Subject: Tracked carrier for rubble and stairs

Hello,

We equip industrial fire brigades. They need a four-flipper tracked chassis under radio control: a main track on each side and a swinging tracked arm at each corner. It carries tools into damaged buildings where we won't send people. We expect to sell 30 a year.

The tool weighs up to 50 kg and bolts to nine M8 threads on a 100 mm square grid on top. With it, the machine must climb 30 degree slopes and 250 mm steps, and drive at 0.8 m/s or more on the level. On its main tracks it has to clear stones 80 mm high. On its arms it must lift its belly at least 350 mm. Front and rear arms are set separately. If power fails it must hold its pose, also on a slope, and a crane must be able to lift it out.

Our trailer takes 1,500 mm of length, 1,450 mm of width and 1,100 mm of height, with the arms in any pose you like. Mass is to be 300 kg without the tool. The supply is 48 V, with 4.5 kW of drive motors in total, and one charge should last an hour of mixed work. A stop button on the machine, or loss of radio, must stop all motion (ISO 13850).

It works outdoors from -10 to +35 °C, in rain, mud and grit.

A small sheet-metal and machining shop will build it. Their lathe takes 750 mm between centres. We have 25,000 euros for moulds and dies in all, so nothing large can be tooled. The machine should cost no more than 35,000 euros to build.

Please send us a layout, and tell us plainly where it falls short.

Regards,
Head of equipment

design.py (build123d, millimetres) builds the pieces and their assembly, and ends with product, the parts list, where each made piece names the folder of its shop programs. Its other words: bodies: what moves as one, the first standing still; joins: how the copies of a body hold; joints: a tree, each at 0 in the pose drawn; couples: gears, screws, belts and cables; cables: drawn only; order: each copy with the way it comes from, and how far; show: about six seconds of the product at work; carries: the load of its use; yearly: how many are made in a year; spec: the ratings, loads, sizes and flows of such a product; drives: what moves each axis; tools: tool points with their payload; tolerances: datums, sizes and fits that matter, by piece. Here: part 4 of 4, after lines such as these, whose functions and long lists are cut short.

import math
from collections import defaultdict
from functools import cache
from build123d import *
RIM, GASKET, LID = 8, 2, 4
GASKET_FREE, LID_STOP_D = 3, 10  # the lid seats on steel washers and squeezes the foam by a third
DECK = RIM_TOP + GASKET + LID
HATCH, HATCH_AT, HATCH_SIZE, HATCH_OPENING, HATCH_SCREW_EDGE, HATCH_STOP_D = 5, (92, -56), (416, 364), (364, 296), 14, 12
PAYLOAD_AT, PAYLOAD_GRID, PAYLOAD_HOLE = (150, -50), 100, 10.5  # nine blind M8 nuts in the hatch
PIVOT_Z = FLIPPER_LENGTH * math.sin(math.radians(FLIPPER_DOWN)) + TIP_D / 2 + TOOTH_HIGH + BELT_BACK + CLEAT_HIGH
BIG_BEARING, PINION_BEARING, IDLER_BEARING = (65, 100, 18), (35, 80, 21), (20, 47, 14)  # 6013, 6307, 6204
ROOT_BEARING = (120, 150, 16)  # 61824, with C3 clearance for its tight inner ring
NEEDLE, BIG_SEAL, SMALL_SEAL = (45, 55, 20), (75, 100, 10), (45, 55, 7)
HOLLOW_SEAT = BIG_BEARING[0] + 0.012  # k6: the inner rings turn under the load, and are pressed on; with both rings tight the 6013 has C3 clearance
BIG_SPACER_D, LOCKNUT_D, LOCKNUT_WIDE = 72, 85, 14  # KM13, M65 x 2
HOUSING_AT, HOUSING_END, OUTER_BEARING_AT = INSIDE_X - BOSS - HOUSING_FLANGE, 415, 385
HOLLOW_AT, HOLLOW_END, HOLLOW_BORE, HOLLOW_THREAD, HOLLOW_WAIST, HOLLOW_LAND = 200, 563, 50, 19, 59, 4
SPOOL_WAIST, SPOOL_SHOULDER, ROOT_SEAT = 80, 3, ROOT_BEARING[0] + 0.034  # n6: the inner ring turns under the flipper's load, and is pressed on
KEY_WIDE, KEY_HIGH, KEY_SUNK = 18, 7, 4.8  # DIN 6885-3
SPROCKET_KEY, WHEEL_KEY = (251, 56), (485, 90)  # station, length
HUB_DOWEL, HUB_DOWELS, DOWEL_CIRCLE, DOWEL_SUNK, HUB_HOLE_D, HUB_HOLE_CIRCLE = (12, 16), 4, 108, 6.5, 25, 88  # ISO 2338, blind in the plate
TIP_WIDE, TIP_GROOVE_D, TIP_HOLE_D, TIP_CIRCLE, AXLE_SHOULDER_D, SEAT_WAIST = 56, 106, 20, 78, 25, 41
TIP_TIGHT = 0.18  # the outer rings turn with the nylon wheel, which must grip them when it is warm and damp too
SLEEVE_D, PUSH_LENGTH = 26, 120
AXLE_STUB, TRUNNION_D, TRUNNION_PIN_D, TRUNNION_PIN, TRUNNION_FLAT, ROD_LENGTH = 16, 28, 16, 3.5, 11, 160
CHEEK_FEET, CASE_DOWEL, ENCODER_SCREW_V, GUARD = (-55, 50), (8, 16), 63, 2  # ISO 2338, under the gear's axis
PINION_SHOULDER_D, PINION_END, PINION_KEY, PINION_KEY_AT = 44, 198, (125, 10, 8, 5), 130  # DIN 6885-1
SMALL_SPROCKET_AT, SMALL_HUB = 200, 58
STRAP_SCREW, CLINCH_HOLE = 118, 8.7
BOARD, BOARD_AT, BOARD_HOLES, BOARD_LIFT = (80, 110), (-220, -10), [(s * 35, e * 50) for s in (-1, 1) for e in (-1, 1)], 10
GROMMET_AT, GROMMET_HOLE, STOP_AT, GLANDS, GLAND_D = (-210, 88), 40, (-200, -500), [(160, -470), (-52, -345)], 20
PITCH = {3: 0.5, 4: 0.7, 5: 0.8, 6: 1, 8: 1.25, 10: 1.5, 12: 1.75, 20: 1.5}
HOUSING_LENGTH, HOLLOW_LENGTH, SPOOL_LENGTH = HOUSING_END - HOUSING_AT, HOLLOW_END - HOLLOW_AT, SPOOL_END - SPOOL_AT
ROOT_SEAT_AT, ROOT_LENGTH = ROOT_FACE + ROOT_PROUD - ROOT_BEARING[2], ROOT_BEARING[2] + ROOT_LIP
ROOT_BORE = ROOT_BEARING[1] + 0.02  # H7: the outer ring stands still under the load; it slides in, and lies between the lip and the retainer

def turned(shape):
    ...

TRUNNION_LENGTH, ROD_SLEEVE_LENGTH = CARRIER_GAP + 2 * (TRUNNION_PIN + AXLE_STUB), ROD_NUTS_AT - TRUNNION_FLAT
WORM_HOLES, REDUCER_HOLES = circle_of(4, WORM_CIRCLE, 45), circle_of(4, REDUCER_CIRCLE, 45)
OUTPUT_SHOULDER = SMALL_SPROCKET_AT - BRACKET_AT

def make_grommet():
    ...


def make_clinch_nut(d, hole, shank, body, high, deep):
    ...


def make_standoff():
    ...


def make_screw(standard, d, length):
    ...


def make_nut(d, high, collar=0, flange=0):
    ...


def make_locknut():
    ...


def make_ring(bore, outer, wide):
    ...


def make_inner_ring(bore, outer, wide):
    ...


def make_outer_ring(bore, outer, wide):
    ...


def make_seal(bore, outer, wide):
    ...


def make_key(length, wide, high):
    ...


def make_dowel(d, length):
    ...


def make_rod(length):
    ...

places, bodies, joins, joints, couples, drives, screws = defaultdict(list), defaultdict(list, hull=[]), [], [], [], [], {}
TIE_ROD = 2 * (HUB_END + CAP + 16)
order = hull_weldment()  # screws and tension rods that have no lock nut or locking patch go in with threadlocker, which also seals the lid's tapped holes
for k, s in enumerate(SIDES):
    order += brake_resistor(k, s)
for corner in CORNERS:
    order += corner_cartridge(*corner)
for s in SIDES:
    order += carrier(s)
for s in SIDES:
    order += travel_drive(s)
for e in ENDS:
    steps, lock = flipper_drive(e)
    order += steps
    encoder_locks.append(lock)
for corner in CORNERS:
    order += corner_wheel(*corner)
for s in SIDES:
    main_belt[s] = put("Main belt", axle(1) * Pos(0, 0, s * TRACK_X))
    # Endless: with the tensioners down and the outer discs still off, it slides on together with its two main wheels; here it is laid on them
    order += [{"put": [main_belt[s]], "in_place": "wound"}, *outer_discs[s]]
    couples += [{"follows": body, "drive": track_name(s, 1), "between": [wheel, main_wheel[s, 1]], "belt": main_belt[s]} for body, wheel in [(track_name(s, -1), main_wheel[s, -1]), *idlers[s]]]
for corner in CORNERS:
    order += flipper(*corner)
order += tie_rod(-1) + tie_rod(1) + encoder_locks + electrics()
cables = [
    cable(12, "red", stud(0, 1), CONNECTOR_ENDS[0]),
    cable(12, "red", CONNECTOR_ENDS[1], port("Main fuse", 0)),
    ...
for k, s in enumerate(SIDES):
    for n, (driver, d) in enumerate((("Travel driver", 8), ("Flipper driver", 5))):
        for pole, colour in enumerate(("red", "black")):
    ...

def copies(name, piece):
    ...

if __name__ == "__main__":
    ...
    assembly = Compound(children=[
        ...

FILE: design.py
        *copies("Clinch nut", make_clinch_nut(6, CLINCH_HOLE, 1.4, 10.9, 11.3, 8.5)),  # Clinch nut
        *copies("Payload nut", make_clinch_nut(8, PAYLOAD_HOLE, 2.2, 14, 14, 11)),  # Payload nut
        *copies("Lifting plug", make_screw("PLUG", 12, 16)),  # Lifting plug
        *copies("Grommet", make_grommet()),  # Grommet
        *copies("Standoff", make_standoff()),  # Standoff
        *copies("Bearing 6013 inner", make_inner_ring(*BIG_BEARING)),  # Bearing 6013 inner
        *copies("Bearing 6013 outer", make_outer_ring(*BIG_BEARING)),  # Bearing 6013 outer
        *copies("Bearing 6307 inner", make_inner_ring(*PINION_BEARING)),  # Bearing 6307 inner
        *copies("Bearing 6307 outer", make_outer_ring(*PINION_BEARING)),  # Bearing 6307 outer
        *copies("Bearing 61824 inner", make_inner_ring(*ROOT_BEARING)),  # Bearing 61824 inner
        *copies("Bearing 61824 outer", make_outer_ring(*ROOT_BEARING)),  # Bearing 61824 outer
        *copies("Bearing 6204 inner", make_inner_ring(*IDLER_BEARING)),  # Bearing 6204 inner
        *copies("Bearing 6204 outer", make_outer_ring(*IDLER_BEARING)),  # Bearing 6204 outer
        *copies("Needle bearing", make_ring(*NEEDLE)),  # Needle bearing
        *copies("Corner seal", make_seal(*BIG_SEAL)),  # Corner seal
        *copies("Shaft seal", make_seal(*SMALL_SEAL)),  # Shaft seal
        *copies("Locknut", make_locknut()),  # Locknut
        *copies("Sprocket key", make_key(SPROCKET_KEY[1], KEY_WIDE, KEY_HIGH)),  # Sprocket key
        *copies("Wheel key", make_key(WHEEL_KEY[1], KEY_WIDE, KEY_HIGH)),  # Wheel key
        *copies("Pinion key", make_key(*PINION_KEY[:3])),  # Pinion key
        *copies("Hub dowel", make_dowel(*HUB_DOWEL)),  # Hub dowel
        *copies("Case dowel", make_dowel(*CASE_DOWEL)),  # Case dowel
        *copies("Tie rod", make_rod(TIE_ROD)),  # Tie rod
        *copies("Tension rod", make_rod(ROD_LENGTH)),  # Tension rod
        *copies("Flange nut", make_nut(12, 14, flange=26)),  # Flange nut
        *copies("Nut M12", make_nut(12, 10.8)),  # Nut M12
        *copies("Lock nut M12", make_nut(12, 10.8, 3.6)),  # Lock nut M12
        *copies("Lock nut M10", make_nut(10, 8.4, 3)),  # Lock nut M10
        *copies("Washer M8", make_ring(8.4, 16, 1.6)),  # Washer M8
        *copies("Washer M10", make_ring(10.5, 20, 2)),  # Washer M10
        *copies("Lid stop", make_ring(5.3, LID_STOP_D, GASKET)),  # Lid stop
        *copies("Hatch stop", make_ring(6.4, HATCH_STOP_D, GASKET)),  # Hatch stop
        *copies("Large washer M8", make_ring(8.4, 24, 2)),  # Large washer M8
        *copies("Locking screw M8x40", make_screw("ISO4762", 8, 40)),  # Locking screw M8x40
        *copies("Locking screw M12x25", make_screw("ISO4762", 12, 25)),  # Locking screw M12x25
        *copies("Locking screw M8x120", make_screw("ISO4762", 8, PUSH_LENGTH)),  # Locking screw M8x120
        *copies("Large washer M12", make_ring(13, 37, 3)),  # Large washer M12
        *copies("Set screw M5x8", turned(([(5, -8, 0.6), (5, 0)],))),  # Set screw M5x8
        *copies("Bolt M10x50", make_screw("ISO4017", 10, 50)),  # Bolt M10x50
        *copies("Bolt M10x60", make_screw("ISO4017", 10, 60)),  # Bolt M10x60
        *copies("Bolt M8x25", make_screw("ISO4017", 8, 25)),  # Bolt M8x25
        *copies("Button screw M10x25", make_screw("ISO7380", 10, 25)),  # Button screw M10x25
        *copies("Button screw M10x35", make_screw("ISO7380", 10, 35)),  # Button screw M10x35
        *copies("Button screw M5x12", make_screw("ISO7380", 5, 12)),  # Button screw M5x12
        *copies("Button screw M6x16", make_screw("ISO7380", 6, 16)),  # Button screw M6x16
        *copies("Button screw M8x16", make_screw("ISO7380", 8, 16)),  # Button screw M8x16
        *copies("Button screw M8x20", make_screw("ISO7380", 8, 20)),  # Button screw M8x20
        *copies("Button screw M8x25", make_screw("ISO7380", 8, 25)),  # Button screw M8x25
        *copies("Screw M10x25", make_screw("ISO4762", 10, 25)),  # Screw M10x25
        *copies("Screw M10x30", make_screw("ISO4762", 10, 30)),  # Screw M10x30
        *copies("Screw M10x35", make_screw("ISO4762", 10, 35)),  # Screw M10x35
        *copies("Screw M3x8", make_screw("ISO4762", 3, 8)),  # Screw M3x8
        *copies("Screw M4x8", make_screw("ISO4762", 4, 8)),  # Screw M4x8
        *copies("Screw M5x16", make_screw("ISO4762", 5, 16)),  # Screw M5x16
        *copies("Screw M6x16", make_screw("ISO4762", 6, 16)),  # Screw M6x16
        *copies("Screw M6x20", make_screw("ISO4762", 6, 20)),  # Screw M6x20
        *copies("Screw M8x20", make_screw("ISO4762", 8, 20)),  # Screw M8x20
        *copies("Screw M8x25", make_screw("ISO4762", 8, 25)),  # Screw M8x25
        *copies("Screw M8x30", make_screw("ISO4762", 8, 30)),  # Screw M8x30
        *copies("Tapping screw 2.9x9.5", make_screw("TAPPING", 2.9, 9.5)),  # Tapping screw 2.9x9.5
    ])


def made(folder, material, finish, **more):
    return {"folder": folder, "material": material, "finish": finish, **more}


def bought(name, finish, grams, **more):
    return {"bought": name, "finish": finish, "grams": grams, **more}


def thread(male, d, start, end, at=(0, 0), pitch=None):
    return {"male": male, "d": d, "pitch": pitch or PITCH[d], "from": [*at, start], "to": [*at, end]}


AL5, AL6, MILD, CARBON, ALLOY = "aluminium 5052-H32", "aluminium 6061-T6", "mild steel S235", "steel C45", "alloy steel 42CrMo4"
RED, PLATE_RED, DECK_GREY = "#b8321c paint", "#c8503a paint", "#77716b paint"
TRAVEL_UNIT = "brushless servo motor 48 V 1500 W 3000 rpm with brake, encoder and right-angle planetary gearhead 30:1"
FLIPPER_UNIT = "servo gearmotor 48 V 750 W 3000 rpm with brake and encoder, planetary 10:1 and worm gearbox 090 50:1"
ENCODER = "hollow-shaft absolute encoder 24 V 0.5 W, bore 45, RS-485"

product = {
    "name": "Four-flipper tracked chassis",
    "yearly": 30,
    "pieces": {
        "Pan": made("pan", AL5, RED),
        "Side wall": made("side_wall", AL5, RED),
        "Wall boss": made("wall_boss", AL5, RED),
        "Case bed": made("case_bed", AL5, RED),
        "Lifting block": made("lifting_block", AL6, RED),
        "Bulkhead": made("bulkhead", AL5, RED),
        "Rim": made("rim", AL5, RED),
        "Rib frame": made("rib_frame", AL5, RED),
        "End band": made("end_band", AL5, RED),
        "Side band": made("side_band", AL5, RED),
        "Sill": made("sill", AL5, RED),
        "Side rib": made("side_rib", AL5, RED),
        "Upper rib": made("upper_rib", AL5, RED),
        "Lower rib": made("lower_rib", AL5, RED),
        "End rib": made("end_rib", AL5, RED),
        "Belly rib": made("belly_rib", AL5, RED),
        "Cross rib": made("cross_rib", AL5, RED),
        "Gasket": made("gasket", "foam", "black rubber"),
        "Lid": made("lid", AL5, DECK_GREY),
        "Lid rib": made("lid_rib", AL5, DECK_GREY),
        "Hatch": made("hatch", AL5, DECK_GREY),
        "Hatch gasket": made("hatch_gasket", "foam", "black rubber"),
        "Tray": made("tray", AL5, "aluminium"),
        "Corner housing": made("corner_housing", AL6, "aluminium"),
        "Hollow shaft": made("hollow_shaft", ALLOY, "blackened steel", threads=[thread(True, BIG_BEARING[0], 0, HOLLOW_THREAD, pitch=2), thread(True, BIG_BEARING[0], HOLLOW_LENGTH, HOLLOW_LENGTH - HOLLOW_THREAD, pitch=2)]),
        "Bearing spacer": made("bearing_spacer", AL6, "aluminium"),
        "Front spacer": made("front_spacer", AL6, "aluminium"),
        "Spool": made("spool", AL6, "aluminium"),
        "Main wheel": made("main_wheel", "PA6", "#3c4043 plastic"),
        "Root wheel": made("root_wheel", "PA6", "#6c7075 plastic"),
        "Root housing": made("root_housing", AL6, RED),
        "Root retainer": made("root_retainer", AL6, RED),
        "Clamp ring": made("clamp_ring", AL6, "aluminium"),
        "Flipper shaft": made("flipper_shaft", ALLOY, "steel"),
        "Outer plate": made("outer_plate", AL6, PLATE_RED),
        "Inner plate": made("inner_plate", AL6, PLATE_RED),
        "Flipper hub": made("flipper_hub", CARBON, "zinc steel"),
        "End cap": made("end_cap", CARBON, "zinc steel"),
        "Flipper spacer": made("flipper_spacer", AL6, RED),
        "Tip axle": made("tip_axle", CARBON, "zinc steel"),
        "Axle sleeve": made("axle_sleeve", CARBON, "zinc steel"),
        "Tip wheel": made("tip_wheel", "PA6", "#3c4043 plastic"),
        "Tension block": made("tension_block", AL6, "aluminium"),
        "Belt guide": made("belt_guide", "acetal (POM)", "black plastic"),
        "Carrier plate": made("carrier_plate", AL6, PLATE_RED),
        "Carrier post": made("carrier_post", AL6, RED),
        "Post backer": made("post_backer", AL6, "aluminium"),
        "Carrier spacer": made("carrier_spacer", AL6, "aluminium"),
        "Idler hub": made("idler_hub", AL6, "aluminium"),
        "Idler axle": made("idler_axle", CARBON, "zinc steel"),
        "Idler disc": made("idler_disc", "aluminium A356", "#8a9096 paint"),
        "Trunnion": made("trunnion", CARBON, "zinc steel", threads=[thread(True, 12, 0, AXLE_STUB), thread(True, 12, TRUNNION_LENGTH, TRUNNION_LENGTH - AXLE_STUB)]),
        "Rod sleeve": made("rod_sleeve", CARBON, "zinc steel"),
        "Rod eye": made("rod_eye", AL6, "aluminium"),
        "Gear": made("gear", ALLOY, "steel"),
        "Pinion": made("pinion", ALLOY, "steel"),
        "Cheek": made("cheek", AL6, "aluminium"),
        "Case spacer": made("case_spacer", AL6, "aluminium"),
        "Nose shim": made("nose_shim", AL5, "aluminium"),
        "Gear guard": made("gear_guard", AL5, "aluminium"),
        "Travel bracket": made("travel_bracket", AL6, "aluminium"),
        "Chain shim": made("chain_shim", AL5, "aluminium"),
        "Pack pad": made("pack_pad", "foam", "black rubber"),
        "Pack frame": made("pack_frame", AL5, "aluminium"),
        "Pack strap": made("pack_strap", MILD, "black paint"),
        "Console": made("console", "PA12", "#4a5058 plastic"),
        "Controller board": made("controller_board", "FR4", "green"),
        "Main belt": bought("endless moulded rubber track with aramid cords, 120 x 2800, teeth and guide lugs at 20 pitch", "#4b4a48 rubber", 5490, material="rubber"),
        "Flipper belt": bought("endless moulded rubber track with aramid cords, 86 x 1860, teeth and guide lugs at 20 pitch", "#3a3e45 rubber", 2520, material="rubber"),
        "Chain": bought("roller chain 10B-1, 66 links, with connecting link", "blackened steel", 980),
        "Big sprocket": bought("sprocket 10B-1, 27 teeth, hub 66 long, bore 65 with keyway", "steel", 1750),
        "Small sprocket": bought("sprocket 10B-1, 18 teeth, hub 58 long, bore 32 with keyway", "steel", 880),
        "Travel reducer": bought(TRAVEL_UNIT, "aluminium", 6500, threads=[thread(False, 8, 0, -16, at) for at in REDUCER_HOLES]),
        "Travel motor": bought(TRAVEL_UNIT, "black paint", 6200),
        "Travel output": bought(TRAVEL_UNIT, "steel", 830, threads=[thread(False, 12, OUTPUT_SHOULDER + SMALL_HUB - 0.5, OUTPUT_SHOULDER + SMALL_HUB - 28)]),
        "Worm box": bought(FLIPPER_UNIT, "#3d6ea5 paint", 13500, threads=[thread(False, 10, 0, 19, at) for at in WORM_HOLES]),
        "Servo": bought(FLIPPER_UNIT, "black paint", 3400),
        "Worm output": bought(FLIPPER_UNIT, "steel", 1000),
        "Encoder case": bought(ENCODER, "black paint", 260),
        "Encoder ring": bought(ENCODER, "aluminium", 110, threads=[{"male": False, "d": 5, "pitch": 0.8, "from": [30, 0, 27], "to": [22.5, 0, 27]}]),
        "Battery pack": bought("LiFePO4 battery pack 25.6 V 40 Ah with protection board for 150 A (300 A for 10 s), thermistor, covered terminals and charging socket", "#e8b020 plastic", 8600),
        "Isolator": bought("battery isolator switch 80 V 250 A", "black plastic", 260),
        "Main fuse": bought("fuse holder with ANL fuse 80 V 175 A", "black plastic", 150),
        "Receiver": bought("radio receiver 2.4 GHz 5 V 0.2 W, SBUS, with antenna", "black plastic", 90),
        "Inertial sensor": bought("inertial sensor 5 V 0.05 W, I2C", "black plastic", 25),
        "Travel driver": bought("brushless servo driver 48 V (80 V at most) 50 A, 100 A peak, safe torque off, brake output with its own 24 V input, RS-485", "black paint", 650),
        "Flipper driver": bought("servo driver 48 V (80 V at most) 25 A, 50 A peak, safe torque off, brake output with its own 24 V input, RS-485", "black paint", 550),
        "Contactor": bought("contactor 80 V 200 A with precharge, coil 24 V 4 W", "black plastic", 380),
        "Fuse block": bought("fuse block 80 V 200 A, 2 x 80 A, 50 A, 2 x 30 A, with minus bar", "black plastic", 320),
        "Control fuse": bought("fuse holder with blade fuse 80 V 5 A", "black plastic", 20),
        "Converter": bought("DC converter 48 V to 24 V 100 W", "aluminium", 300),
        "Stop relay": bought("safety relay 24 V 2.5 W, three force-guided contacts of 6 A", "#e0c020 plastic", 160),
        "Brake chopper": bought("brake chopper for 48 V drives, on at 60 V, 40 A", "aluminium", 220),
        "Brake resistor": bought("aluminium-housed brake resistor 3.3 ohm 400 W, with thermal cut-out", "aluminium", 700),
        "Signal socket": bought("keyed 16-pin socket 24 V 5 A", "#8c9094 plastic", 50),
        "Signal plug": bought("keyed 16-pin angle plug 24 V 5 A", "#8c9094 plastic", 45),
        "Power plug": bought("keyed single-pole push-on plug 80 V 200 A, for 35 mm2", "orange plastic", 50),
        "Battery connector": bought("in-line cable connector 80 V 200 A, for 35 mm2", "black rubber", 150),
        "Ready lamp": bought("LED panel lamp D22, 5 V 0.05 W", "#d8e860 plastic", 12, threads=[thread(True, 22, 0, -14, pitch=1)]),
        "Sounder": bought("piezo panel sounder D22 with metal cap, 5 V 0.05 W", "stainless steel", 45, threads=[thread(True, 22, 0, -14, pitch=1)]),
        "Display": bought("LCD status display 5 V 0.1 W, I2C", "#7fb0d8 plastic", 80),
        "Stop button": bought("emergency stop switch D22, latching, 24 V 3 A", "#c0182e plastic", 55, threads=[thread(True, 22, 0, -14, pitch=1)]),
        "Stop button nut": bought("ring nut M22 x 1", "black plastic", 4, threads=[thread(False, 22, 0, 6, pitch=1)]),
        "Gland": bought("cable gland M20 x 1.5", "black plastic", 14, threads=[thread(True, GLAND_D, 0, -9)]),
        "Gland nut": bought("gland locknut M20 x 1.5", "black plastic", 3, threads=[thread(False, GLAND_D, 0, 4)]),
        "Clinch nut": bought("blind self-clinching nut M6", "zinc steel", 6, threads=[thread(False, 6, -1.4, 8.5)]),
        "Payload nut": bought("blind self-clinching nut M8", "zinc steel", 12, threads=[thread(False, 8, -2.2, 11)]),
        "Lifting plug": bought("low-head screw plug M12 x 16 with sealing ring", "zinc steel", 24, threads=[thread(True, 12, 0, -16)]),
        "Grommet": bought("split grommet for a 40 hole, six cables with plugs", "black rubber", 12, material="rubber"),
        "Standoff": bought("hexagon spacer M3 x 10, male and female", "brass", 2, threads=[thread(True, 3, 0, -5), thread(False, 3, BOARD_LIFT, BOARD_LIFT - 7)]),
        "Bearing 6013 inner": bought("ball bearing 6013-2RS C3", "steel", 170),
        "Bearing 6013 outer": bought("ball bearing 6013-2RS C3", "steel", 270),
        "Bearing 6307 inner": bought("ball bearing 6307-2RS", "steel", 150),
        "Bearing 6307 outer": bought("ball bearing 6307-2RS", "steel", 310),
        "Bearing 61824 inner": bought("ball bearing 61824-2RS C3", "steel", 220),
        "Bearing 61824 outer": bought("ball bearing 61824-2RS C3", "steel", 320),
        "Bearing 6204 inner": bought("ball bearing 6204-2RS", "steel", 36),
        "Bearing 6204 outer": bought("ball bearing 6204-2RS", "steel", 72),

        "Needle bearing": bought("needle roller bearing NK45/20, 45 x 55 x 20", "steel", 92),
        "Corner seal": bought("shaft seal 75 x 100 x 10, double lip, NBR", "black rubber", 45, material="rubber NBR"),
        "Shaft seal": bought("shaft seal 45 x 55 x 7, NBR", "black rubber", 9, material="rubber NBR"),
        "Locknut": bought("locknut KM13, M65 x 2, self-locking", "steel", 210, threads=[thread(False, BIG_BEARING[0], 0, LOCKNUT_WIDE, pitch=2)]),
        "Sprocket key": bought("parallel key DIN 6885 18 x 7 x 56", "steel", 52),
        "Wheel key": bought("parallel key DIN 6885 18 x 7 x 90", "steel", 85),
        "Pinion key": bought("parallel key DIN 6885 10 x 8 x 125", "steel", 77),
        "Hub dowel": {"bought": "ISO2338 12x16"},
        "Case dowel": {"bought": "ISO2338 8x16"},
        "Tie rod": {"bought": f"ROD M12x{TIE_ROD:.0f}"},
        "Tension rod": {"bought": f"ROD M12x{ROD_LENGTH}"},
        "Flange nut": bought("all-metal flange lock nut DIN 6927 M12", "zinc steel", 20, threads=[thread(False, 12, 0, 14)]),
        "Nut M12": {"bought": "ISO4032 M12"},
        "Lock nut M12": {"bought": "ISO7040 M12"},
        "Lock nut M10": {"bought": "ISO7040 M10"},
        "Washer M8": {"bought": "ISO7089 M8"},
        "Washer M10": {"bought": "ISO7089 M10"},
        "Lid stop": bought("spacer washer 5.3 x 10 x 2", "zinc steel", 1),
        "Hatch stop": bought("spacer washer 6.4 x 12 x 2", "zinc steel", 1),
        "Large washer M8": bought("washer ISO 7093 M8", "zinc steel", 6),
        "Locking screw M8x40": bought("socket cap screw M8 x 40 with locking patch", "blackened steel", 20, threads=[thread(True, 8, 0, -40)]),
        "Locking screw M12x25": bought("socket cap screw M12 x 25 with locking patch", "blackened steel", 39, threads=[thread(True, 12, 0, -25)]),
        "Locking screw M8x120": bought("socket cap screw M8 x 120 with locking patch, threaded to the head", "blackened steel", 42, threads=[thread(True, 8, 0, -PUSH_LENGTH)]),
        "Large washer M12": bought("washer ISO 7093 M12", "zinc steel", 22),
        "Set screw M5x8": {"bought": "ISO4026 M5x8"},
        "Bolt M10x50": {"bought": "ISO4017 M10x50"},
        "Bolt M10x60": {"bought": "ISO4017 M10x60"},
        "Bolt M8x25": {"bought": "ISO4017 M8x25"},
        "Button screw M10x25": {"bought": "ISO7380 M10x25"},
        "Button screw M10x35": {"bought": "ISO7380 M10x35"},
        "Button screw M5x12": {"bought": "ISO7380 M5x12"},
        "Button screw M6x16": {"bought": "ISO7380 M6x16"},
        "Button screw M8x16": {"bought": "ISO7380 M8x16"},
        "Button screw M8x20": {"bought": "ISO7380 M8x20", "finish": "zinc steel"},
        "Button screw M8x25": {"bought": "ISO7380 M8x25", "finish": "zinc steel"},
        "Screw M10x25": {"bought": "ISO4762 M10x25"},
        "Screw M10x30": {"bought": "ISO4762 M10x30"},
        "Screw M10x35": {"bought": "ISO4762 M10x35"},
        "Screw M3x8": {"bought": "ISO4762 M3x8"},
        "Screw M4x8": {"bought": "ISO4762 M4x8"},
        "Screw M5x16": {"bought": "ISO4762 M5x16"},
        "Screw M6x16": {"bought": "ISO4762 M6x16"},
        "Screw M6x20": {"bought": "ISO4762 M6x20", "finish": "zinc steel"},
        "Screw M8x20": {"bought": "ISO4762 M8x20"},
        "Screw M8x25": {"bought": "ISO4762 M8x25"},
        "Screw M8x30": {"bought": "ISO4762 M8x30"},
        "Tapping screw 2.9x9.5": {"bought": "TAPPING 2.9x9.5"},
    },
    "bodies": dict(bodies),
    "joins": joins,
    "joints": joints,
    "couples": couples,
    "drives": drives,
    "tools": [{"on": "Hatch-1", "at": [*PAYLOAD_AT, PIVOT_Z + DECK + GASKET + HATCH], "payload_kg": 50}],
    "carries": [{"on": ["Hatch-1"], "newtons": 490}],
    "tolerances": {"Spool": {"features": [{"at": [0, ROOT_SEAT / 2, ROOT_SEAT_AT + ROOT_BEARING[2] / 2], "size": "js6", "ra": 0.8}]},  # about the drawn size: 120 n6
                   "Hollow shaft": {"features": [{"at": [0, HOLLOW_SEAT / 2, at + BIG_BEARING[2] / 2 - HOLLOW_AT], "size": "js6", "ra": 0.8} for at in (HOUSING_AT, OUTER_BEARING_AT)]},  # about the drawn size: 65 k6
                   "Tip wheel": {"features": [{"at": [0, (IDLER_BEARING[1] - TIP_TIGHT) / 2, z], "size": "JS8"} for z in (IDLER_BEARING[2] / 2, TIP_WIDE - IDLER_BEARING[2] / 2)]},
                   "Root housing": {"features": [{"at": [0, ROOT_BORE / 2, ROOT_BEARING[2] / 2], "size": "JS7"}]}},  # about the drawn size: 150 H7
    "cables": cables,
    "order": order,
    "show": [{"move": {"left track": 360, "right track": 360}, "seconds": 1.5},
             {"move": {"front flippers": 51, "rear flippers": 51}, "seconds": 1.5},
             {"move": {"front flippers": 130, "rear flippers": 100}, "seconds": 1.5},
             {"move": {"front flippers": 0, "rear flippers": 0}, "seconds": 1.5}],
    "spec": {"grams": 300000, "volts": 48, "watts": 4500},
}
